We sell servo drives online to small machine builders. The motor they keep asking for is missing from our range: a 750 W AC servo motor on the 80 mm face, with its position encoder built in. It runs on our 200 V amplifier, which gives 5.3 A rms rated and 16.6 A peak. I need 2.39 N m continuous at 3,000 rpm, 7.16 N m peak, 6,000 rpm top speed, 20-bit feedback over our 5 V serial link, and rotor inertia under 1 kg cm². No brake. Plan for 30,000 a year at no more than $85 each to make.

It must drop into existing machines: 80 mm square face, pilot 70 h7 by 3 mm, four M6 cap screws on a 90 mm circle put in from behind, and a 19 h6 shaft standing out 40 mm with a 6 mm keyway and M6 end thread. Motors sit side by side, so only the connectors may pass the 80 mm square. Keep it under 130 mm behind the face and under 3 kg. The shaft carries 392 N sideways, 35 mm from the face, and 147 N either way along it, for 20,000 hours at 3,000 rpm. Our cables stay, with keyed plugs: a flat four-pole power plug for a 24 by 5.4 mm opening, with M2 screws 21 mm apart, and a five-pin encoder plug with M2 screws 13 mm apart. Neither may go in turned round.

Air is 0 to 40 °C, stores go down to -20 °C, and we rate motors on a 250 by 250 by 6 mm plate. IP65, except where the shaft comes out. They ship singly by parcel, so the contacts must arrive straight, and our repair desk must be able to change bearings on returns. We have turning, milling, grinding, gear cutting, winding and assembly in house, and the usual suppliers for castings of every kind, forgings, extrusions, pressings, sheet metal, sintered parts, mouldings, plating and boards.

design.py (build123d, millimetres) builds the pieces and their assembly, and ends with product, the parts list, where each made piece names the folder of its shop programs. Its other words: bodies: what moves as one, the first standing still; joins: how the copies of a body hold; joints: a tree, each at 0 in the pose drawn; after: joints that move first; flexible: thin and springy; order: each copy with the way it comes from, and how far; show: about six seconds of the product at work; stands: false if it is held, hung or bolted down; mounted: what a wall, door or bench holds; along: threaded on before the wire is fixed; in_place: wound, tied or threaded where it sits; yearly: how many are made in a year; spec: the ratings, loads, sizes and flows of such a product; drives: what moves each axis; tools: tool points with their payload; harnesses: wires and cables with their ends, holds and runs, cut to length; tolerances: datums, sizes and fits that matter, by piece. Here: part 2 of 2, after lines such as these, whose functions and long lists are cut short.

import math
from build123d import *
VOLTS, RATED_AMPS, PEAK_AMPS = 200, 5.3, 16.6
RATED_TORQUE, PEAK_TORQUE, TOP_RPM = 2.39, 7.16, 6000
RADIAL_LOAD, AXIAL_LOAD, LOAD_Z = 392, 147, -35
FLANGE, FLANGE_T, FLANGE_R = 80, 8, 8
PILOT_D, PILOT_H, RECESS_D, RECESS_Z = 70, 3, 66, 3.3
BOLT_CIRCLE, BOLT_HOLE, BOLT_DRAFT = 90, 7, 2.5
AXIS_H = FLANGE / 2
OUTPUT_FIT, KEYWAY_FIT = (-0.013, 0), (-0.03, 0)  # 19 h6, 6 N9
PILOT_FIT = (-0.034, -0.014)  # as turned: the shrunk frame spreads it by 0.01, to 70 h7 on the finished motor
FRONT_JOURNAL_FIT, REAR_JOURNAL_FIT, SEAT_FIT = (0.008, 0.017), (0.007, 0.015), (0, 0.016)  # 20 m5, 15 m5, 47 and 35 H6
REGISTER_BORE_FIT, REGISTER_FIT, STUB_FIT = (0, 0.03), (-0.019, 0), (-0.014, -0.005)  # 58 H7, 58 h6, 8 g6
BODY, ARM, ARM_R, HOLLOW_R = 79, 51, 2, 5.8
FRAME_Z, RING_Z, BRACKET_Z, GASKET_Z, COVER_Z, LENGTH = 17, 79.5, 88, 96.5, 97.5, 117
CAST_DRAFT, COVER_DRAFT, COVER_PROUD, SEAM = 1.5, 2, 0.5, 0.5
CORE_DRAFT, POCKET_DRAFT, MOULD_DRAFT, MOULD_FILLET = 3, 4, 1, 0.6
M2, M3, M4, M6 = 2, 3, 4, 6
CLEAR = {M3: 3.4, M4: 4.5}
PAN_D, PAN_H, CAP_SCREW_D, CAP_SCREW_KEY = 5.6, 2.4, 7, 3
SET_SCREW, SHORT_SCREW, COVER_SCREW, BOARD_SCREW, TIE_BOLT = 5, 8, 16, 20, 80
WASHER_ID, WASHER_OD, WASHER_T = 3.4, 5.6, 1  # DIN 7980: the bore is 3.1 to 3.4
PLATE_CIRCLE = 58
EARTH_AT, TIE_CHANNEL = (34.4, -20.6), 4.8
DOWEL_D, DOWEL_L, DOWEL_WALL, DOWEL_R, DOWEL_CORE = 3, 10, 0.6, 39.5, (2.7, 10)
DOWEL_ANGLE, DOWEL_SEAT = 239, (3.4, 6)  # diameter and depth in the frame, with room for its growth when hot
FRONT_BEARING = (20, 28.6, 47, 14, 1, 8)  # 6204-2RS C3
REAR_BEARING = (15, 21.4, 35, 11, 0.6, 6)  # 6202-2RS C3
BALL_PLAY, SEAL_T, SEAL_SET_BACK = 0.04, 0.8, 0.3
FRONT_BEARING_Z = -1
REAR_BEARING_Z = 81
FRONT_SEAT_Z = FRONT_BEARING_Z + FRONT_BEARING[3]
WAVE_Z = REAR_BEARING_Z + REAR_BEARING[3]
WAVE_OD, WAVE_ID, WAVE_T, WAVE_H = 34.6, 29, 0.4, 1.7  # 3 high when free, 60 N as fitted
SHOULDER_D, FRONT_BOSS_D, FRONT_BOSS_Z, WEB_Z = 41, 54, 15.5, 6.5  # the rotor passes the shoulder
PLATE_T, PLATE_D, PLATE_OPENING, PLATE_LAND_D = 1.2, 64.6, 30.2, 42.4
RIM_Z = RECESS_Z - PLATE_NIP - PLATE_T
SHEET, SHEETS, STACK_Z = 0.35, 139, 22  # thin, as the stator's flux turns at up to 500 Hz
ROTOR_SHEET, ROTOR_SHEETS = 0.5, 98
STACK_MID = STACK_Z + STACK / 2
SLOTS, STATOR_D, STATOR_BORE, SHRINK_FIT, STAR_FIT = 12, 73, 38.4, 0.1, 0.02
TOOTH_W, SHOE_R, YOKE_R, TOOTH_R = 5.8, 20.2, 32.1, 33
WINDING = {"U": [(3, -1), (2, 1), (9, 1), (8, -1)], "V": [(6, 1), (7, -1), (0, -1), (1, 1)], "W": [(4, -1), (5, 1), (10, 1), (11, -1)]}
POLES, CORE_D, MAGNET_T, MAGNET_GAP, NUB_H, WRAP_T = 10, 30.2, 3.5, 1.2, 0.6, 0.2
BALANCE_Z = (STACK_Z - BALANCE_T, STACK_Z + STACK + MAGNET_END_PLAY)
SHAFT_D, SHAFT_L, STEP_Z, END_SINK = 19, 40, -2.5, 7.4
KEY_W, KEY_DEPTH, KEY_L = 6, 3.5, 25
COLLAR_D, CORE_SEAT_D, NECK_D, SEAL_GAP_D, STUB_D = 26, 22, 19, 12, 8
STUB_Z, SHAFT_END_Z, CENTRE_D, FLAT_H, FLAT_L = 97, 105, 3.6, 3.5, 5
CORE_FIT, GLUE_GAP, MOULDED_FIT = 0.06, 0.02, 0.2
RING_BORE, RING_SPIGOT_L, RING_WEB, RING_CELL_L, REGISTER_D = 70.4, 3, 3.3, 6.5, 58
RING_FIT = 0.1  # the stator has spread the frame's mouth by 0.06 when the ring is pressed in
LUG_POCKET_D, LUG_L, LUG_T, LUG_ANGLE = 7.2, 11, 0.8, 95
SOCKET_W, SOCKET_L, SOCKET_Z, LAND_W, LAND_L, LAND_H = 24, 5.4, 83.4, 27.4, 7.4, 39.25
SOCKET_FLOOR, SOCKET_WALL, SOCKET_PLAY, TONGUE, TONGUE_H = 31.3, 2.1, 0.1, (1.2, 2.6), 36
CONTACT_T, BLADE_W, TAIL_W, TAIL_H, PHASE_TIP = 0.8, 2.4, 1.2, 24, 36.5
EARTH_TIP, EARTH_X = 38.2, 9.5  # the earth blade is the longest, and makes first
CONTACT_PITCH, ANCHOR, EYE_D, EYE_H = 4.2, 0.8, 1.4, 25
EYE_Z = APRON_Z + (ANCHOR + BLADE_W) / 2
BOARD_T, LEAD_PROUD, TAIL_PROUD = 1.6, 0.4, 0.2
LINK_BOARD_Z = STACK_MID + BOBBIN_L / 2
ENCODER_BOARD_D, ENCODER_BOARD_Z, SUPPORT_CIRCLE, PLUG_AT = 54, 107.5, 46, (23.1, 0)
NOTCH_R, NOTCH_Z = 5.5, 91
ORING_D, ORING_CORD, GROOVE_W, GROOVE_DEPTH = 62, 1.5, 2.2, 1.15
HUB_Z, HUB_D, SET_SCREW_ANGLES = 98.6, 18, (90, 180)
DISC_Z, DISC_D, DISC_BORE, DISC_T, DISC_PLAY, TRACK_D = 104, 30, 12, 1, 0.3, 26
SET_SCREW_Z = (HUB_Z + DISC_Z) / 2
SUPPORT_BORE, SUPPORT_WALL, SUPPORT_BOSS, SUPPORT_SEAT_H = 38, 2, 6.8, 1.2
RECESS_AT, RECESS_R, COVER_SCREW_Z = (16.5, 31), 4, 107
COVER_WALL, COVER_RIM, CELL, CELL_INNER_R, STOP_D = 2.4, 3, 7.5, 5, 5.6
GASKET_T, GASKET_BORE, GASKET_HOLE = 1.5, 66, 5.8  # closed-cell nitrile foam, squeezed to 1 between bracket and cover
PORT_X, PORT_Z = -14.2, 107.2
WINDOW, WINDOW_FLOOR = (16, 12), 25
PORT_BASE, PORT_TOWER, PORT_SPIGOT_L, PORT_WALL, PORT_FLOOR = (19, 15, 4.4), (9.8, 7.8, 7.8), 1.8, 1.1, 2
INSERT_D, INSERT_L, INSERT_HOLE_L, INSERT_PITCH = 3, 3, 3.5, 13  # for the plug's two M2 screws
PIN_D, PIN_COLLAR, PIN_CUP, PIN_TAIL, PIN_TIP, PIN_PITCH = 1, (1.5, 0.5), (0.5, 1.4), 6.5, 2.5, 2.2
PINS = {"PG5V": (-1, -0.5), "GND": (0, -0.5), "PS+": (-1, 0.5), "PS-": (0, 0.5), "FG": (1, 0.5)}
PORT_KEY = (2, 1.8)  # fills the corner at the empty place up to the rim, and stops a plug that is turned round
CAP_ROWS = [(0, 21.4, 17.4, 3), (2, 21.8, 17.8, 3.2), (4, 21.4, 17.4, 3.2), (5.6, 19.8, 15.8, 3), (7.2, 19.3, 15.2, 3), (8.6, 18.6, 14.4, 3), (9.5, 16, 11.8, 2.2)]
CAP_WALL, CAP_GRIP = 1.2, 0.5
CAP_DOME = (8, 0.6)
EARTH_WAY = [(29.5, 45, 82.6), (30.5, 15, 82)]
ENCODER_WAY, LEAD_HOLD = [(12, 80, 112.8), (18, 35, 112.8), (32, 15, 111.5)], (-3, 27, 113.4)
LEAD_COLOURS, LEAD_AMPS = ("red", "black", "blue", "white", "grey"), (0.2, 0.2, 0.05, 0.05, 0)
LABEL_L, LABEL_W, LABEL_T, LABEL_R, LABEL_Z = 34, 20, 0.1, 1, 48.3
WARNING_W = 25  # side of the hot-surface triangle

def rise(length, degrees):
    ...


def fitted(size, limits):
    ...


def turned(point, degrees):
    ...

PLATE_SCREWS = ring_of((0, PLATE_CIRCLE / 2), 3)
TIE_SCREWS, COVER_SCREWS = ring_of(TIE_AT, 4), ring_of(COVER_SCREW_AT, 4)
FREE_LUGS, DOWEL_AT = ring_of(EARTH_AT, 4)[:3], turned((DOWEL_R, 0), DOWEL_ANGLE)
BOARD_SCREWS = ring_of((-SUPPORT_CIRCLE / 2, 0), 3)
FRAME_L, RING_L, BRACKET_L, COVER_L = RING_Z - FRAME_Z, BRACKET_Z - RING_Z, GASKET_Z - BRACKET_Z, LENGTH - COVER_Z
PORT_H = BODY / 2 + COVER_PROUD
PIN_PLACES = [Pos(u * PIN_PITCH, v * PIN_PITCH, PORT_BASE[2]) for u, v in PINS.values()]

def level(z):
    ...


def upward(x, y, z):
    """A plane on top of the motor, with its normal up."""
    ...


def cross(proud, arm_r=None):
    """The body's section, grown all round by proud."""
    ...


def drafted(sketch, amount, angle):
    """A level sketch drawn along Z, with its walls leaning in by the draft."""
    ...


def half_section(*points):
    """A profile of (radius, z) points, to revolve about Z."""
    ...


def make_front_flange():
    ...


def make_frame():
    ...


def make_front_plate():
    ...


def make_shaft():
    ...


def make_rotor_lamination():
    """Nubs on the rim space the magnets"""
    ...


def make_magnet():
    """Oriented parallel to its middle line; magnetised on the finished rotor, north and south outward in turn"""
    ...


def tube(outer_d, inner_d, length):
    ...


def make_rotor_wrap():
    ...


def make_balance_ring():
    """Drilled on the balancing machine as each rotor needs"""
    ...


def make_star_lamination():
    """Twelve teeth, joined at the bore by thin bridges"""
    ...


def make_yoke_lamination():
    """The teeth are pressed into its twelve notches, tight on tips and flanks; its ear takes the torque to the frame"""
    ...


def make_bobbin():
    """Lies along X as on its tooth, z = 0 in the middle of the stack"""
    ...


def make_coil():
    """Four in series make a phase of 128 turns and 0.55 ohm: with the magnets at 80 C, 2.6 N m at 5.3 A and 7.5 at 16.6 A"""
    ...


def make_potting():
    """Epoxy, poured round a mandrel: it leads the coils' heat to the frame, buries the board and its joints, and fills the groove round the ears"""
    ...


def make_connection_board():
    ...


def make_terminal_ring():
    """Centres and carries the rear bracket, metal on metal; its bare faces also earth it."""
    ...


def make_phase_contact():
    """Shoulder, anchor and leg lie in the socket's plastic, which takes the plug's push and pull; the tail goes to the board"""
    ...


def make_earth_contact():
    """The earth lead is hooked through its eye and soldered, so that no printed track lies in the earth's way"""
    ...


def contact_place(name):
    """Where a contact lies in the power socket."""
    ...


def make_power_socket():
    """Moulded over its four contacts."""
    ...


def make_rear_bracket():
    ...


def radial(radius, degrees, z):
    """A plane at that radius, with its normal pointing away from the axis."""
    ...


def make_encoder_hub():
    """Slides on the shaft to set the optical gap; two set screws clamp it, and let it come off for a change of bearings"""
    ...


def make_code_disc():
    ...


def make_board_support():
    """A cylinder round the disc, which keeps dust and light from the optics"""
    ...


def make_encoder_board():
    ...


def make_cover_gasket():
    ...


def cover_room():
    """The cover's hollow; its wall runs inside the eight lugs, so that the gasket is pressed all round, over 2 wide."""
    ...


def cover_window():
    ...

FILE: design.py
def make_encoder_cover():
    with BuildPart() as cover:
        add(drafted(cross(COVER_PROUD), COVER_L, COVER_DRAFT))
        fillet(cover.edges().group_by(Axis.Z)[-1], 0.6)
        # Recesses for the screw heads
        with BuildSketch(level(COVER_L)):
            with PolarLocations(0, 4), Locations(RECESS_AT):
                RectangleRounded(4 * RECESS_R, 4 * RECESS_R, RECESS_R, align=Align.MIN)
        extrude(amount=COVER_SCREW_Z - LENGTH, taper=COVER_DRAFT, mode=Mode.SUBTRACT)
        # Level seat for the socket
        with BuildSketch(upward(PORT_X, PORT_H, PORT_Z - COVER_Z)):
            RectangleRounded(*PORT_BASE[:2], 2)
        extrude(amount=-COVER_WALL)
        add(cover_room(), mode=Mode.SUBTRACT)
        add(cover_window(), mode=Mode.SUBTRACT)
        # Collars that pass through the gasket and limit its squeeze
        with BuildSketch():
            with Locations(*COVER_SCREWS):
                Circle(STOP_D / 2)
        extrude(amount=GASKET_Z - COVER_Z, taper=CORE_DRAFT)
        with BuildSketch(level(GASKET_Z - COVER_Z)):
            with Locations(*COVER_SCREWS):
                Circle(CLEAR[M3] / 2 + rise(COVER_SCREW_Z - GASKET_Z, MOULD_DRAFT / 2))
        extrude(amount=COVER_SCREW_Z - GASKET_Z, taper=MOULD_DRAFT / 2, mode=Mode.SUBTRACT)
    return cover.part


def encoder_socket_body():
    """z = 0 is its seat on the cover"""
    (base_w, base_l, base_h), (tower_w, tower_l, tower_h) = PORT_BASE, PORT_TOWER
    spigot_w, spigot_l = (size - MOULDED_FIT for size in WINDOW)
    with BuildPart() as socket:
        for width, length, radius, height in ((base_w, base_l, 2, base_h), (tower_w, tower_l, 1.6, tower_h), (spigot_w, spigot_l, 1.5, -PORT_SPIGOT_L)):
            with BuildSketch():
                RectangleRounded(width, length, radius)
            extrude(amount=height, taper=MOULD_DRAFT)
        # Mouth, with the key in one corner
        with BuildSketch(level(tower_h)):
            RectangleRounded(tower_w - 2 * PORT_WALL, tower_l - 2 * PORT_WALL, 0.6)
            with Locations((tower_w / 2 - PORT_WALL, PORT_WALL - tower_l / 2)):
                RectangleRounded(2 * PORT_KEY[0], 2 * PORT_KEY[1], 0.6, mode=Mode.SUBTRACT)
        extrude(amount=base_h - tower_h, taper=MOULD_DRAFT, mode=Mode.SUBTRACT)
        # Hollow for the solder joints, between the bosses of the inserts
        with BuildSketch(level(-PORT_SPIGOT_L)):
            RectangleRounded(spigot_w - 2 * PORT_WALL, spigot_l - 2 * PORT_WALL, 0.6)
            with GridLocations(spigot_w, 0, 2, 1):
                SlotCenterToCenter(spigot_w - INSERT_PITCH, INSERT_D + 2 * PORT_WALL, mode=Mode.SUBTRACT)
        extrude(amount=PORT_SPIGOT_L + base_h - PORT_FLOOR, taper=MOULD_DRAFT, mode=Mode.SUBTRACT)
        with Locations(level(base_h)), GridLocations(INSERT_PITCH, 0, 2, 1):
            Hole(INSERT_D / 2, INSERT_HOLE_L)
    return socket.part


def make_encoder_socket():
    """Moulded over its five pins"""
    pin = make_encoder_pin()
    with BuildPart() as socket:
        add(encoder_socket_body())
        with Locations(*PIN_PLACES):
            add(pin, mode=Mode.SUBTRACT)
    return socket.part


def pin_outline():
    """(radius, z) of an encoder pin: tail with a solder cup, collar in the middle of the socket's floor, pointed tip above z = 0."""
    r, (collar_d, collar_t), (cup_d, cup_l) = PIN_D / 2, PIN_COLLAR, PIN_CUP
    under, over = (-PORT_FLOOR - collar_t) / 2, (collar_t - PORT_FLOOR) / 2
    return [(0, cup_l - PIN_TAIL), (cup_d / 2, cup_l - PIN_TAIL), (cup_d / 2, -PIN_TAIL), (r, -PIN_TAIL), (r, under), (collar_d / 2, under),
            (collar_d / 2, over), (r, over), (r, PIN_TIP - r), (r / 2, PIN_TIP), (0, PIN_TIP)]


def make_encoder_pin():
    with BuildPart() as pin:
        revolve(half_section(*pin_outline()), Axis.Z)
    return pin.part


def cap_room():
    base_w, base_l, base_h = PORT_BASE
    top, top_w, top_l, top_r = CAP_ROWS[-1]
    with BuildPart() as room:
        with BuildSketch():
            RectangleRounded(base_w - CAP_GRIP, base_l - CAP_GRIP, 2)
        extrude(amount=base_h, taper=MOULD_DRAFT)
        with BuildSketch():
            RectangleRounded(top_w + CAP_WALL, top_l + CAP_WALL, top_r)
        extrude(amount=top - CAP_WALL, taper=CORE_DRAFT)
        fillet(room.edges().group_by(Axis.Z)[-1], 1)
    return room.part


def make_connector_cap():
    top, (dome_d, dome_h) = CAP_ROWS[-1][0], CAP_DOME
    with BuildPart() as cap:
        for z, width, length, radius in CAP_ROWS:
            with BuildSketch(level(z)):
                RectangleRounded(width, length, radius)
        loft()
        with BuildSketch(Plane.XZ):
            with BuildLine():
                Polyline((dome_d / 2, top), (0, top), (0, top + dome_h))
                TangentArc((0, top + dome_h), (dome_d / 2, top), tangent=(1, 0))
            make_face()
        revolve(axis=Axis.Z)
        add(cap_room(), mode=Mode.SUBTRACT)
    return cap.part


def make_rating_label():
    with BuildPart() as label:
        with BuildSketch():
            RectangleRounded(LABEL_L, LABEL_W, LABEL_R)
        extrude(amount=LABEL_T)
    return label.part


def make_inner_ring(bore, shoulder, outside, width, radius, ball):
    with BuildPart() as ring:
        add(tube(shoulder, bore, width))
        fillet(ring.edges().filter_by(GeomType.CIRCLE).group_by(SortBy.RADIUS)[0], radius)
        with Locations((0, 0, width / 2)):
            Torus((bore + outside) / 4, ball / 2 + BALL_PLAY, mode=Mode.SUBTRACT)
    return ring.part


def make_outer_ring(bore, shoulder, outside, width, radius, ball):
    pitch_d, land_d = (bore + outside) / 2, bore + outside - shoulder
    with BuildPart() as ring:
        add(tube(outside, land_d, width))
        fillet(ring.edges().filter_by(GeomType.CIRCLE).group_by(SortBy.RADIUS)[-1], radius)
        with Locations((0, 0, width / 2)):
            Torus(pitch_d / 2, ball / 2)
        with Locations((0, 0, SEAL_SET_BACK), (0, 0, width - SEAL_SET_BACK - SEAL_T)):
            add(tube(land_d + SEAL_T, shoulder + 2 * BALL_PLAY, SEAL_T))
    return ring.part


def make_wave_washer():
    wave, turns = (WAVE_H - WAVE_T) / 2, [math.radians(a) for a in range(0, 360, 10)]
    rims = [Edge.make_spline([(d / 2 * math.cos(a), d / 2 * math.sin(a), wave + wave * math.cos(3 * a)) for a in turns], periodic=True) for d in (WAVE_ID, WAVE_OD)]
    with BuildPart() as washer:
        extrude(Face.make_surface_from_curves(*rims), amount=WAVE_T, dir=(0, 0, 1))
    return washer.part


def make_o_ring():
    with BuildPart() as ring:
        Torus((ORING_D + ORING_CORD) / 2, ORING_CORD / 2)
    return ring.part


def make_pan_screw(length):
    """ISO 7045 M3"""
    with BuildPart() as screw:
        Cylinder(PAN_D / 2, PAN_H, align=(Align.CENTER, Align.CENTER, Align.MIN))
        fillet(screw.edges().sort_by(Axis.Z)[-1], 1.3)
        Cylinder(M3 / 2, length, align=(Align.CENTER, Align.CENTER, Align.MAX))
        chamfer(screw.edges().sort_by(Axis.Z)[0], 0.35)
        for plane in (Plane.XZ, Plane.YZ):
            with BuildSketch(plane):
                Polygon((-1.6, PAN_H), (-0.5, 0.7), (0.5, 0.7), (1.6, PAN_H), align=None)
            extrude(amount=0.4, both=True, mode=Mode.SUBTRACT)
        with BuildSketch(level(PAN_H)):
            RegularPolygon(1.2, 4)
        extrude(amount=-1, taper=20, mode=Mode.SUBTRACT)
    return screw.part


def make_tie_bolt():
    """ISO 4762 M4"""
    with BuildPart() as screw:
        Cylinder(CAP_SCREW_D / 2, M4, align=(Align.CENTER, Align.CENTER, Align.MIN))
        Cylinder(M4 / 2, TIE_BOLT, align=(Align.CENTER, Align.CENTER, Align.MAX))
        chamfer([screw.edges().sort_by(Axis.Z)[k] for k in (0, -1)], 0.4)
        with BuildSketch(level(M4)):
            RegularPolygon(CAP_SCREW_KEY / 2, 6, major_radius=False)
        extrude(amount=-2.2, mode=Mode.SUBTRACT)
    return screw.part


def make_set_screw():
    """ISO 4026 M3"""
    with BuildPart() as screw:
        Cylinder(M3 / 2, SET_SCREW, align=(Align.CENTER, Align.CENTER, Align.MAX))
        chamfer(screw.edges().sort_by(Axis.Z)[0], 0.35)
        with BuildSketch():
            RegularPolygon(0.75, 6, major_radius=False)
        extrude(amount=-2, mode=Mode.SUBTRACT)
    return screw.part


def make_spring_pin():
    """ISO 8752, as fitted"""
    with BuildPart() as pin:
        Cylinder(DOWEL_D / 2, DOWEL_L)
        chamfer(pin.edges().filter_by(GeomType.CIRCLE), DOWEL_WALL, DOWEL_WALL / 2)
        Hole(DOWEL_D / 2 - DOWEL_WALL)
        with Locations((0, -DOWEL_D / 2)):
            Box(0.36, DOWEL_D, DOWEL_L, mode=Mode.SUBTRACT)
    return pin.part


def make_spring_washer():
    with BuildPart() as washer:
        add(tube(WASHER_OD, WASHER_ID, WASHER_T))
        with Locations((WASHER_OD / 2, 0)):
            Box(WASHER_OD, 0.3, WASHER_OD, mode=Mode.SUBTRACT)
    return washer.part


def make_plug_insert():
    return tube(INSERT_D, M2, -INSERT_L)


def make_warning_label():
    """Hot surface, ISO 7010-W017"""
    with BuildPart() as label:
        with BuildSketch() as triangle:
            RegularPolygon(WARNING_W / math.sqrt(3), 3, rotation=90)
            fillet(triangle.vertices(), LABEL_R)
        extrude(amount=LABEL_T)
    return label.part


MOTOR = Location(Plane((0, 0, AXIS_H), x_dir=(-1, 0, 0), z_dir=(0, 1, 0)))
PORT = MOTOR * Location(upward(PORT_X, PORT_H, PORT_Z))
LABEL = MOTOR * Pos(-BODY / 2, 0, LABEL_Z) * Rot(0, -90, 0)
WARNING = MOTOR * Location(upward(0, BODY / 2, LABEL_Z))
POWER = MOTOR * Pos(0, SOCKET_FLOOR, SOCKET_Z)
SET_SCREW_PLACES = [MOTOR * Location(radial(tip + SET_SCREW, angle, SET_SCREW_Z)) for tip, angle in zip((FLAT_H, STUB_D / 2), SET_SCREW_ANGLES)]
SHEET_Z = [STACK_Z + k * SHEET for k in range(SHEETS)]


def at(z, point=(0, 0), turn=0):
    """A place in the product, from a station and a point of the section."""
    return MOTOR * Pos(*point, z) * Rot(0, 0, turn)


if __name__ == "__main__":
    star, yoke, core = make_star_lamination(), make_yoke_lamination(), make_rotor_lamination()
    bobbin, coil, magnet = make_bobbin(), make_coil(), make_magnet()
    phase_contact, pin, insert = make_phase_contact(), make_encoder_pin(), make_plug_insert()
    short_screw, cover_screw, board_screw = make_pan_screw(SHORT_SCREW), make_pan_screw(COVER_SCREW), make_pan_screw(BOARD_SCREW)
    tie_bolt, washer, forward = make_tie_bolt(), make_spring_washer(), Rot(180, 0, 0)
    assembly = Compound(children=[
        at(0) * make_front_flange(),  # Front flange-1
        at(FRAME_Z) * make_frame(),  # Frame-1
        *[at(z, DOWEL_AT, DOWEL_ANGLE + 90) * make_spring_pin() for z in (FRAME_Z, RING_Z)],  # Spring pin
        at(0) * make_front_plate(),  # Front plate-1
        *[at(RIM_Z, p) * forward * washer for p in PLATE_SCREWS],  # Spring washer
        *[at(RIM_Z - WASHER_T, p, 30) * forward * short_screw for p in PLATE_SCREWS],  # Plate screw
        at(0) * make_shaft(),  # Shaft-1
        *[at(STACK_Z + k * ROTOR_SHEET) * core for k in range(ROTOR_SHEETS)],  # Rotor lamination
        *[at(STACK_Z, turn=360 * k / POLES) * magnet for k in range(POLES)],  # Rotor magnet
        *[at(z) * make_balance_ring() for z in BALANCE_Z],  # Balance ring
        at(STACK_Z) * make_rotor_wrap(),  # Rotor wrap-1
        at(FRONT_BEARING_Z) * make_inner_ring(*FRONT_BEARING),  # Front bearing inner ring-1
        at(FRONT_BEARING_Z) * make_outer_ring(*FRONT_BEARING),  # Front bearing outer ring-1
        at(REAR_BEARING_Z) * make_inner_ring(*REAR_BEARING),  # Rear bearing inner ring-1
        at(REAR_BEARING_Z) * make_outer_ring(*REAR_BEARING),  # Rear bearing outer ring-1
        at(WAVE_Z) * make_wave_washer(),  # Wave washer-1
        *[at(z) * star for z in SHEET_Z],  # Stator star lamination
        *[at(z) * yoke for z in SHEET_Z],  # Stator yoke lamination
        *[at(STACK_MID, turn=360 * k / SLOTS) * bobbin for k in range(SLOTS)],  # Bobbin
        *[at(STACK_MID, turn=360 * k / SLOTS) * coil for k in range(SLOTS)],  # Stator coil
        at(0) * make_potting(),  # Stator potting-1
        at(LINK_BOARD_Z) * make_connection_board(),  # Connection board-1
        at(RING_Z + LUG_T, EARTH_AT) * washer,  # Earth lock washer-1
        at(RING_Z + LUG_T + WASHER_T, EARTH_AT) * short_screw,  # Earth screw-1
        at(RING_Z) * make_terminal_ring(),  # Terminal ring-1
        POWER * make_power_socket(),  # Power socket-1
        *[POWER * contact_place(name) * phase_contact for name in WINDING],  # Phase contact
        POWER * contact_place("PE") * make_earth_contact(),  # Earth contact-1
        at(BRACKET_Z + GROOVE_DEPTH / 2) * make_o_ring(),  # O-ring-1
        at(BRACKET_Z) * make_rear_bracket(),  # Rear bracket-1
        *[at(NOTCH_Z, p) * tie_bolt for p in TIE_SCREWS],  # Tie bolt
        at(HUB_Z) * make_encoder_hub(),  # Encoder hub-1
        *[place * make_set_screw() for place in SET_SCREW_PLACES],  # Hub set screw
        at(DISC_Z) * make_code_disc(),  # Code disc-1
        at(GASKET_Z) * make_board_support(),  # Board support-1
        at(ENCODER_BOARD_Z) * make_encoder_board(),  # Encoder board-1
        *[at(ENCODER_BOARD_Z + BOARD_T, p) * board_screw for p in BOARD_SCREWS],  # Board screw
        at((GASKET_Z + COVER_Z - GASKET_T) / 2) * make_cover_gasket(),  # Cover gasket-1
        at(COVER_Z) * make_encoder_cover(),  # Encoder cover-1
        *[at(COVER_SCREW_Z, p) * cover_screw for p in COVER_SCREWS],  # Cover screw
        PORT * make_encoder_socket(),  # Encoder socket-1
        *[PORT * place * pin for place in PIN_PLACES],  # Encoder pin
        *[PORT * Pos(side * INSERT_PITCH / 2, 0, PORT_BASE[2]) * insert for side in (-1, 1)],  # Plug insert
        PORT * make_connector_cap(),  # Connector cap-1
        LABEL * make_rating_label(),  # Rating label-1
        WARNING * make_warning_label(),  # Warning label-1
    ])


def copies(name, count):
    return [f"{name}-{k + 1}" for k in range(count)]


def spot(place):
    return [round(v, 2) for v in place.position]


def put(names, way, travel):
    return {"put": [names] if isinstance(names, str) else names, "from": way, "travel": travel}


def stacked(name, sheets):
    return {"group": name, "steps": [{"put": sheets[:1]}, *[put(sheet, REAR, 2) for sheet in sheets[1:]]]}


def with_washer(screw, washer, way):
    """The washer is put on its screw beforehand."""
    name = f"{screw} with washer"
    return [{"group": name, "steps": [{"put": [washer]}, put(screw, way, 10)]}, put(f"@{name}", way, 15)]


def outward(degrees):
    x, y = turned((1, 0), degrees)
    return [round(-x, 6), 0, round(y, 6)]


def fit(d, z, size, position):
    return {"at": [0, -d / 2, z], "size": size, "position": position}


def band(d, z, limits, position):
    """A round face that is drawn in the middle of its limits."""
    half = round((limits[1] - limits[0]) / 2, 4)
    return fit(fitted(d, limits), z, [-half, half], position)


def face(radius, z, place):
    return {"at": [0, -radius, z], "place": place}


def laid(points):
    return [spot(at(z, turned((r, 0), angle))) for r, angle, z in points]


def made(folder, material, finish, **more):
    return {"folder": folder, "material": material, "finish": finish, **more}


FRONT, REAR, UP, DOWN = [0, -1, 0], [0, 1, 0], [0, 0, 1], [0, 0, -1]
STARS, YOKES, CORES = copies("Stator star lamination", SHEETS), copies("Stator yoke lamination", SHEETS), copies("Rotor lamination", ROTOR_SHEETS)
BOBBINS, COILS, MAGNETS, BALANCE_RINGS = copies("Bobbin", SLOTS), copies("Stator coil", SLOTS), copies("Rotor magnet", POLES), copies("Balance ring", 2)
CONTACTS, ENCODER_PINS, INSERTS = copies("Phase contact", 3) + ["Earth contact-1"], copies("Encoder pin", len(PINS)), copies("Plug insert", 2)
SET_SCREWS = copies("Hub set screw", len(SET_SCREW_ANGLES))
DARK_PAINT, RESIN, IRON = "#3a3938 paint", "#353434 plastic", "electrical steel M270-35A"

product = {
    "name": "AC servo motor 750 W",
    "yearly": 30000,
    "pieces": {
        "Front flange": made("front_flange", "aluminium A380", "aluminium"),
        "Frame": made("frame", "aluminium 6061-T6", DARK_PAINT),
        "Front plate": made("front_plate", "steel DC01", "zinc steel"),
        "Shaft": made("shaft", "steel C45", "bright steel"),
        "Rotor lamination": made("rotor_lamination", "electrical steel M400-50A", "steel"),
        "Balance ring": made("balance_ring", "aluminium 5052-H32", "aluminium"),
        "Stator star lamination": made("star_lamination", IRON, "steel"),
        "Stator yoke lamination": made("yoke_lamination", IRON, "steel"),
        "Bobbin": made("bobbin", "PBT-GF30 V0", "#e8e0c8 plastic"),
        "Stator coil": made("coil", "copper", "copper"),
        "Connection board": made("connection_board", "FR4", "green"),
        "Terminal ring": made("terminal_ring", "aluminium A380", DARK_PAINT),
        "Power socket": made("power_socket", "PBT-GF30 V0", RESIN),
        "Phase contact": made("phase_contact", "brass C260", "tin"),
        "Earth contact": made("earth_contact", "brass C260", "tin"),
        "Rear bracket": made("rear_bracket", "aluminium A380", DARK_PAINT),
        "Encoder hub": made("encoder_hub", "aluminium 6061-T6", "aluminium"),
        "Board support": made("board_support", "PPS-GF40", "black plastic"),
        "Encoder board": made("encoder_board", "FR4", "green"),
        "Cover gasket": made("cover_gasket", "foam", "black rubber"),
        "Encoder cover": made("encoder_cover", "PBT-GF30 V0", RESIN),
        "Encoder socket": made("encoder_socket", "PBT-GF30 V0", "black plastic"),
        "Encoder pin": made("encoder_pin", "brass C260", "gold"),
        "Connector cap": made("connector_cap", "TPE", "#0c0c0c plastic"),
        "Rating label": made("rating_label", "PET", "#d4d4d2 plastic"),
        "Rotor magnet": {"bought": "neodymium arc magnet N48SH, R18.6 x 3.5 x 49", "material": "neodymium", "finish": "nickel", "grams": 12},
        "Rotor wrap": {"bought": "aramid fibre tape, wound on wet with epoxy", "material": "aramid fabric", "finish": "#d8c060 plastic", "grams": 1.6},
        "Stator potting": {"bought": "two-part epoxy potting resin, mineral filled, class F", "material": "epoxy resin", "finish": "#3b2f28 plastic", "grams": 77},
        "Code disc": {"bought": "reflective glass encoder code disc 30 x 12 x 1", "material": "glass", "finish": "chrome", "grams": 1.5},
        "Front bearing inner ring": {"bought": "BEARING 6204", "grams": 31},
        "Front bearing outer ring": {"bought": "BEARING 6204", "grams": 76},
        "Rear bearing inner ring": {"bought": "BEARING 6202", "grams": 13},
        "Rear bearing outer ring": {"bought": "BEARING 6202", "grams": 32},
        "Wave washer": {"bought": "wave spring washer for bearing 6202, 34.6 x 29 x 0.4, 60 N", "material": "spring steel", "finish": "bright steel", "grams": 0.878, "flexible": True},
        "O-ring": {"bought": f"ORING {ORING_D}x{ORING_CORD}"},
        **{name: {"bought": "spring lock washer M3, DIN 7980, square section, 3.1 x 5.6 x 1", "material": "zinc steel", "finish": "zinc steel", "grams": 0.1}
           for name in ("Spring washer", "Earth lock washer")},
        **{name: {"bought": f"ISO7045 M3x{SHORT_SCREW}", "finish": "zinc steel"} for name in ("Plate screw", "Earth screw")},
        "Hub set screw": {"bought": f"ISO4026 M3x{SET_SCREW}", "finish": "blackened steel"},
        "Spring pin": {"bought": "slotted spring pin ISO 8752 3 x 10, heavy duty, 6.32 kN", "material": "spring steel", "finish": "oiled spring steel", "grams": 0.326, "flexible": True},
        "Board screw": {"bought": f"ISO7045 M3x{BOARD_SCREW}", "finish": "zinc steel"},
        "Cover screw": {"bought": f"ISO7045 M3x{COVER_SCREW}", "finish": "zinc steel"},
        "Tie bolt": {"bought": f"ISO4762 M4x{TIE_BOLT}", "finish": "zinc steel"},
        "Plug insert": {"bought": f"INSERT M2x{INSERT_L}"},
        "Warning label": {"bought": "hot-surface warning label, ISO 7010-W017, polyester, side 25", "material": "PET", "finish": "#f0b800 plastic", "grams": 0.04},
    },
    "bodies": {
        "stator": ["Front flange-1"],
        "rotor": ["Shaft-1", *CORES, *BALANCE_RINGS, *MAGNETS, "Rotor wrap-1", "Front bearing inner ring-1", "Rear bearing inner ring-1", "Encoder hub-1", *SET_SCREWS, "Code disc-1"],
    },
    "joints": [{"name": "shaft", "type": "hinge", "on": "stator", "moves": "rotor", "at": spot(at(0)), "axis": FRONT}],
    "drives": [{"joint": "shaft", "by": [COILS[0], MAGNETS[0]], "rated": RATED_TORQUE, "peak": PEAK_TORQUE, "speed": 6 * TOP_RPM, "brake": False}],
    "joins": [
        *[[a, b, "glue"] for stack in (STARS, YOKES, CORES) for a, b in zip(stack[1:], stack)],
        *[[sheet, "Shaft-1", "press"] for sheet in CORES + BALANCE_RINGS],
        *[[star, yoke, "press"] for star, yoke in zip(STARS, YOKES)],
        # The frame is shrunk at 170 C over stator and flange in one stroke; the loosest fit is still tight at 100 C
        *[[piece, "Frame-1", "press"] for piece in ("Front flange-1", *YOKES)],
        ["Spring pin-1", "Front flange-1", "press"],
        ["Spring pin-2", "Terminal ring-1", "press"],
        ["Terminal ring-1", "Frame-1", "press"],
        ["Terminal ring-1", "Frame-1", "glue"],  # anaerobic flange sealant on the joint face
        *[[magnet, other, "glue"] for magnet in MAGNETS for other in (BALANCE_RINGS[0], "Rotor wrap-1")],
        *[[coil, bobbin, "linked"] for coil, bobbin in zip(COILS, BOBBINS)],  # wound tight and set in the resin
        *[[piece, "Stator potting-1", "glue"] for piece in ("Frame-1", "Connection board-1", STARS[0], STARS[-1], YOKES[-1], *BOBBINS)],
        *[[piece, "Connection board-1", "solder"] for piece in COILS + CONTACTS[:-1]],
        *[["Power socket-1", contact, "overmould"] for contact in CONTACTS],
        *[["Power socket-1", piece, "glue"] for piece in ("Terminal ring-1", "Frame-1")],  # an elastic sealant; the tongues carry the load
        *[[piece, "Encoder socket-1", "press"] for piece in INSERTS],  # knurled and set with heat
        *[["Encoder socket-1", piece, "overmould"] for piece in ENCODER_PINS],
        ["Front bearing inner ring-1", "Shaft-1", "press"],  # 0.008 to 0.027 tight: the loosest holds 1.5 kN, ten times the rated thrust
        ["Rear bearing inner ring-1", "Shaft-1", "press"],
        ["Code disc-1", "Encoder hub-1", "glue"],  # an elastic adhesive, cured once the tracks run true
        ["Encoder socket-1", "Encoder cover-1", "glue"],
        ["Connector cap-1", "Encoder socket-1", "press"],
        ["Rating label-1", "Frame-1", "glue"],
        ["Warning label-1", "Frame-1", "glue"],
        # Every screw without a spring washer has thread lock of medium strength, and can be undone
        *[[screw, "Encoder hub-1", "glue"] for screw in SET_SCREWS],
        *[[screw, "Front flange-1", "glue"] for screw in copies("Tie bolt", 4)],
        *[[screw, "Rear bracket-1", "glue"] for screw in copies("Board screw", 3) + copies("Cover screw", 4)],
    ],
    "order": [
        {"put": ["Front flange-1"]},
        put("Spring pin-1", REAR, 15),
        {"group": "wound stator", "steps": [
            *stacked("star", STARS)["steps"],
            *[step for k in range(SLOTS) for step in (
                {"group": f"wound bobbin {k + 1}", "steps": [{"put": [BOBBINS[k]]}, {"put": [COILS[k]], "in_place": "wound"}]},
                put(f"@wound bobbin {k + 1}", outward(360 * k / SLOTS), 15))],
            stacked("yoke", YOKES),
            put("@yoke", FRONT, 57)]},
        # Flange and stator stand on one mandrel, which is also the core for the resin
        put("@wound stator", REAR, 15),
        put("Frame-1", REAR, 70),
        put("Connection board-1", REAR, 10),
        *with_washer("Earth screw-1", "Earth lock washer-1", REAR),
        {"group": "terminal ring", "steps": [
            {"put": ["Terminal ring-1"]},
            put("Spring pin-2", FRONT, 12),
            {"group": "power socket", "steps": [{"put": CONTACTS}, put("Power socket-1", UP, 20)]},  # in the mould
            put("@power socket", FRONT, 15)]},
        put("@terminal ring", REAR, 12),
        {"put": ["Stator potting-1"], "in_place": "poured"},  # once all joints are soldered and the winding has passed its surge test
        {"group": "bracket", "steps": [{"put": ["Rear bracket-1"]}, put(["O-ring-1", "Wave washer-1"], FRONT, 15)]},
        put("@bracket", REAR, 12),
        put(copies("Tie bolt", 4), REAR, 30),
        {"group": "rotor", "steps": [
            {"put": ["Shaft-1"]},
            stacked("rotor core", CORES),
            *[put(name, REAR, 87) for name in (BALANCE_RINGS[0], "@rotor core")],
            *[put(MAGNETS[k], outward(360 * k / POLES), 10) for k in range(POLES)],
            put(BALANCE_RINGS[1], REAR, 40),
            {"put": ["Rotor wrap-1"], "in_place": "wound"},
            put(["Front bearing inner ring-1", "Front bearing outer ring-1"], FRONT, 60),
            put(["Rear bearing inner ring-1", "Rear bearing outer ring-1"], REAR, 30)]},
        put("@rotor", FRONT, 112),
        put("Front plate-1", FRONT, 50),
        *[step for pair in zip(copies("Plate screw", 3), copies("Spring washer", 3)) for step in with_washer(*pair, FRONT)],
        # A gauge on the bracket's rear face holds the disc's seat at its height, within 0.02, while the set screws are tightened
        put("Encoder hub-1", REAR, 10),
        *[put(screw, outward(angle), 10) for screw, angle in zip(SET_SCREWS, SET_SCREW_ANGLES)],
        # The disc is trued in its play to 0.005 as the shaft turns in its own bearings
        put("Code disc-1", REAR, 5),
        put("Board support-1", REAR, 12),
        put("Encoder board-1", REAR, 5),
        # Board and support are shifted in their play until the chip reads the disc's alignment track; the error that is left is stored with the magnets' angle
        put(copies("Board screw", 3), REAR, 25),
        {"group": "cover", "steps": [
            {"put": ["Encoder cover-1"]},
            {"group": "encoder socket", "steps": [{"put": ENCODER_PINS}, put("Encoder socket-1", UP, 10), put(INSERTS, UP, 10)]},
            put("@encoder socket", UP, 5),
            put("Cover gasket-1", FRONT, 5)]},
        put("@cover", REAR, 20),
        put(copies("Cover screw", 4), REAR, 30),
        put("Connector cap-1", UP, 10),
        put("Rating label-1", [1, 0, 0], 5),
        put("Warning label-1", UP, 5),
    ],

    # Electrics. The amplifier stands in its own cabinet: it fuses and drives the phases, and its safety input cuts them.
    # Rail U, V, W: 200 V three-phase from the amplifier's bridge, 5.3 A rated and 16.6 A peak; power socket, contacts, connection board, coils in star.
    # PE: earth contact, earth lead, earth screw in the frame; flange and terminal ring by their tight spigots, the rear bracket by its bare, bolted face.
    # Rail PG5V: 5 V and 0.2 A at most from the amplifier; encoder socket, encoder lead, encoder board, whose regulator gives 3.3 V.
    # PS+ and PS-: the RS-485 pair from the board's line driver to the amplifier's encoder input; FG: the screen of its cable. No brake, fan or thermistor.
    "harnesses": [
        # Screwed down before the terminal ring goes on, and soldered through the ring's opening together with the phases' tails
        {"name": "Earth lead", "after": "@terminal ring",
         "ends": {"socket": {"on": "Earth contact-1", "by": "solder", "at": spot(at(EYE_Z, (EARTH_X + CONTACT_T / 2, EYE_H))), "out": outward(0)},
                  "frame": {"on": "Earth screw-1", "by": "ring M3", "at": spot(at(RING_Z, EARTH_AT)), "out": outward(LUG_ANGLE), "row": REAR, "after": "Connection board-1"}},
         "runs": [["socket", 47, *laid(EARTH_WAY), "frame"]],
         "wires": [["PE", "socket.1", "frame.1", "AWG18 PTFE green-yellow"]]},
        # Soldered into the cups on the bench; its plug goes through the cover's window ahead of the socket, and onto the board as the cover is shut
        {"name": "Encoder lead", "after": "Plug insert-1",
         "ends": {"board": {"board": "Encoder board-1", "ref": "J1"},
                  "socket": {"on": "Encoder socket-1", "by": "solder", "at": spot(PORT * Pos(0, 0, PORT_BASE[2] - PIN_TAIL)), "out": DOWN,
                             "pins": {str(k): spot(PORT * place * Pos(0, 0, -PIN_TAIL)) for k, place in enumerate(PIN_PLACES, 1)}}},
         "holds": {"cover": {"by": "glue", "on": "Encoder cover-1", "at": spot(MOTOR * Pos(LEAD_HOLD)), "along": outward(-55), "after": "@encoder socket"}},
         "runs": [["socket", 18, "cover"], {"via": ["cover", 70, *laid(ENCODER_WAY), "board"], "cover": "twisted"}],
         "wires": [[net, f"board.{k}", f"socket.{k}", f"AWG28 PTFE {colour}", amps] for k, (net, colour, amps) in enumerate(zip(PINS, LEAD_COLOURS, LEAD_AMPS), 1)]},
    ],
    "tools": [{"on": "Shaft-1", "at": spot(at(LOAD_Z)), "payload_kg": round(RADIAL_LOAD / 9.81)}],
    "show": [{"move": {"shaft": 90}, "seconds": 0.8}, {"move": {"shaft": 180}, "seconds": 0.8}, {"move": {"shaft": -90}, "seconds": 1.2},
             {"move": {"shaft": 1080}, "seconds": 3.2}],
    "tolerances": {name: {"general": "ISO 2768-mK", "datums": [[0, -radius, z] for radius, z in datums], "features": features} for name, datums, features in (
        ("Front flange", [(FLANGE / 2 - 2, 0), (PILOT_D / 2, -1)],
         [band(PILOT_D, -1, PILOT_FIT, 0.04), band(FRONT_BEARING[2], FLANGE_T, SEAT_FIT, 0.02), fit(STATOR_D + SHRINK_FIT, (FRAME_Z + STACK_Z) / 2, "js6", 0.02),
          face(PLATE_CIRCLE / 2, RECESS_Z, 0.03), face(SHOULDER_D / 2 + 1, FRONT_SEAT_Z, 0.03), face(BODY / 2 - 1.5, FRAME_Z, 0.03)]),
        ("Front plate", [(PLATE_CIRCLE / 2, RIM_Z + PLATE_T)], [face(PLATE_LAND_D / 2 - 2, FRONT_BEARING_Z, 0.1)]),
        ("Frame", [(BODY / 2 - 1.5, 0)], [fit(STATOR_D, FRAME_L / 2, "JS6", 0.03), face(BODY / 2 - 1.5, FRAME_L, 0.05)]),
        # Yoke and star come from ground carbide compound dies, closer than common stamping
        ("Stator yoke lamination", [(STATOR_D / 2 - 2, 0)], [fit(STATOR_D + SHRINK_FIT, SHEET / 2, "js7", 0.1), face(TOOTH_R - STAR_FIT / 2, SHEET / 2, 0.01)]),
        ("Stator star lamination", [(YOKE_R - 2, 0), (STATOR_BORE / 2, SHEET / 2)], [face(TOOTH_R, SHEET / 2, 0.01)]),
        ("Shaft", [(COLLAR_D / 2 - 1, FRONT_SEAT_Z), (FRONT_BEARING[0] / 2, FLANGE_T)],
         [band(SHAFT_D, 2 * STEP_Z, OUTPUT_FIT, 0.02), band(FRONT_BEARING[0], FLANGE_T, FRONT_JOURNAL_FIT, 0.01), band(REAR_BEARING[0], BRACKET_Z, REAR_JOURNAL_FIT, 0.01),
          band(STUB_D, SET_SCREW_Z, STUB_FIT, 0.01), face(REAR_BEARING[0] / 2 + 1, REAR_BEARING_Z, 0.05),
          # The keyway's width, at its round end
          {**band(KEY_W, 0, KEYWAY_FIT, 0.05), "at": [0, (SHAFT_D - KEY_DEPTH) / 2, KEY_L - SHAFT_L]}]),
        ("Terminal ring", [(BODY / 2 - 1.5, 0), ((STATOR_D + RING_FIT) / 2, -1)],
         [fit(STATOR_D + RING_FIT, -1, "js6", 0.02), band(REGISTER_D, RING_L - 1, REGISTER_BORE_FIT, 0.02), face(BODY / 2 - 2, RING_L, 0.03)]),
        ("Rear bracket", [(BODY / 2 - 2, 0), (REGISTER_D / 2, -1)],
         [band(REGISTER_D, -1, REGISTER_FIT, 0.02), band(REAR_BEARING[2], 0, SEAT_FIT, 0.02),
          face(WAVE_ID / 2, WAVE_Z + WAVE_H - BRACKET_Z, 0.05), face(BODY / 2 - 2, BRACKET_L, 0.05)]),
        ("Encoder hub", [(HUB_D / 2 - 1, DISC_Z - HUB_Z)], [fit(STUB_D, 1, "H7", 0.02)]),
        ("Board support", [((SUPPORT_BORE + SUPPORT_WALL) / 2, 0)], [face((SUPPORT_BORE + SUPPORT_WALL) / 2, ENCODER_BOARD_Z - GASKET_Z, 0.08)]),
    )},
    "stands": False,
    "mounted": ["Front flange-1"],
    "spec": {"size": [FLANGE, LENGTH + SHAFT_L, None], "grams": 2600, "volts": VOLTS, "watts": 750, "ip": 65, "rpm": TOP_RPM, "ambient": 75, "celsius": [-20, 100],
             "loads": [{"on": "Shaft-1", "newtons": RADIAL_LOAD, "way": DOWN, "at": spot(at(LOAD_Z))},
                       {"on": "Shaft-1", "newtons": AXIAL_LOAD, "way": REAR, "at": spot(at(-SHAFT_L))}, {"joint": "shaft", "newton_metres": PEAK_TORQUE}],
             "mates": [["Front flange-1", f"PCD {BOLT_CIRCLE}"], ["Shaft-1", "M6"]]},
}
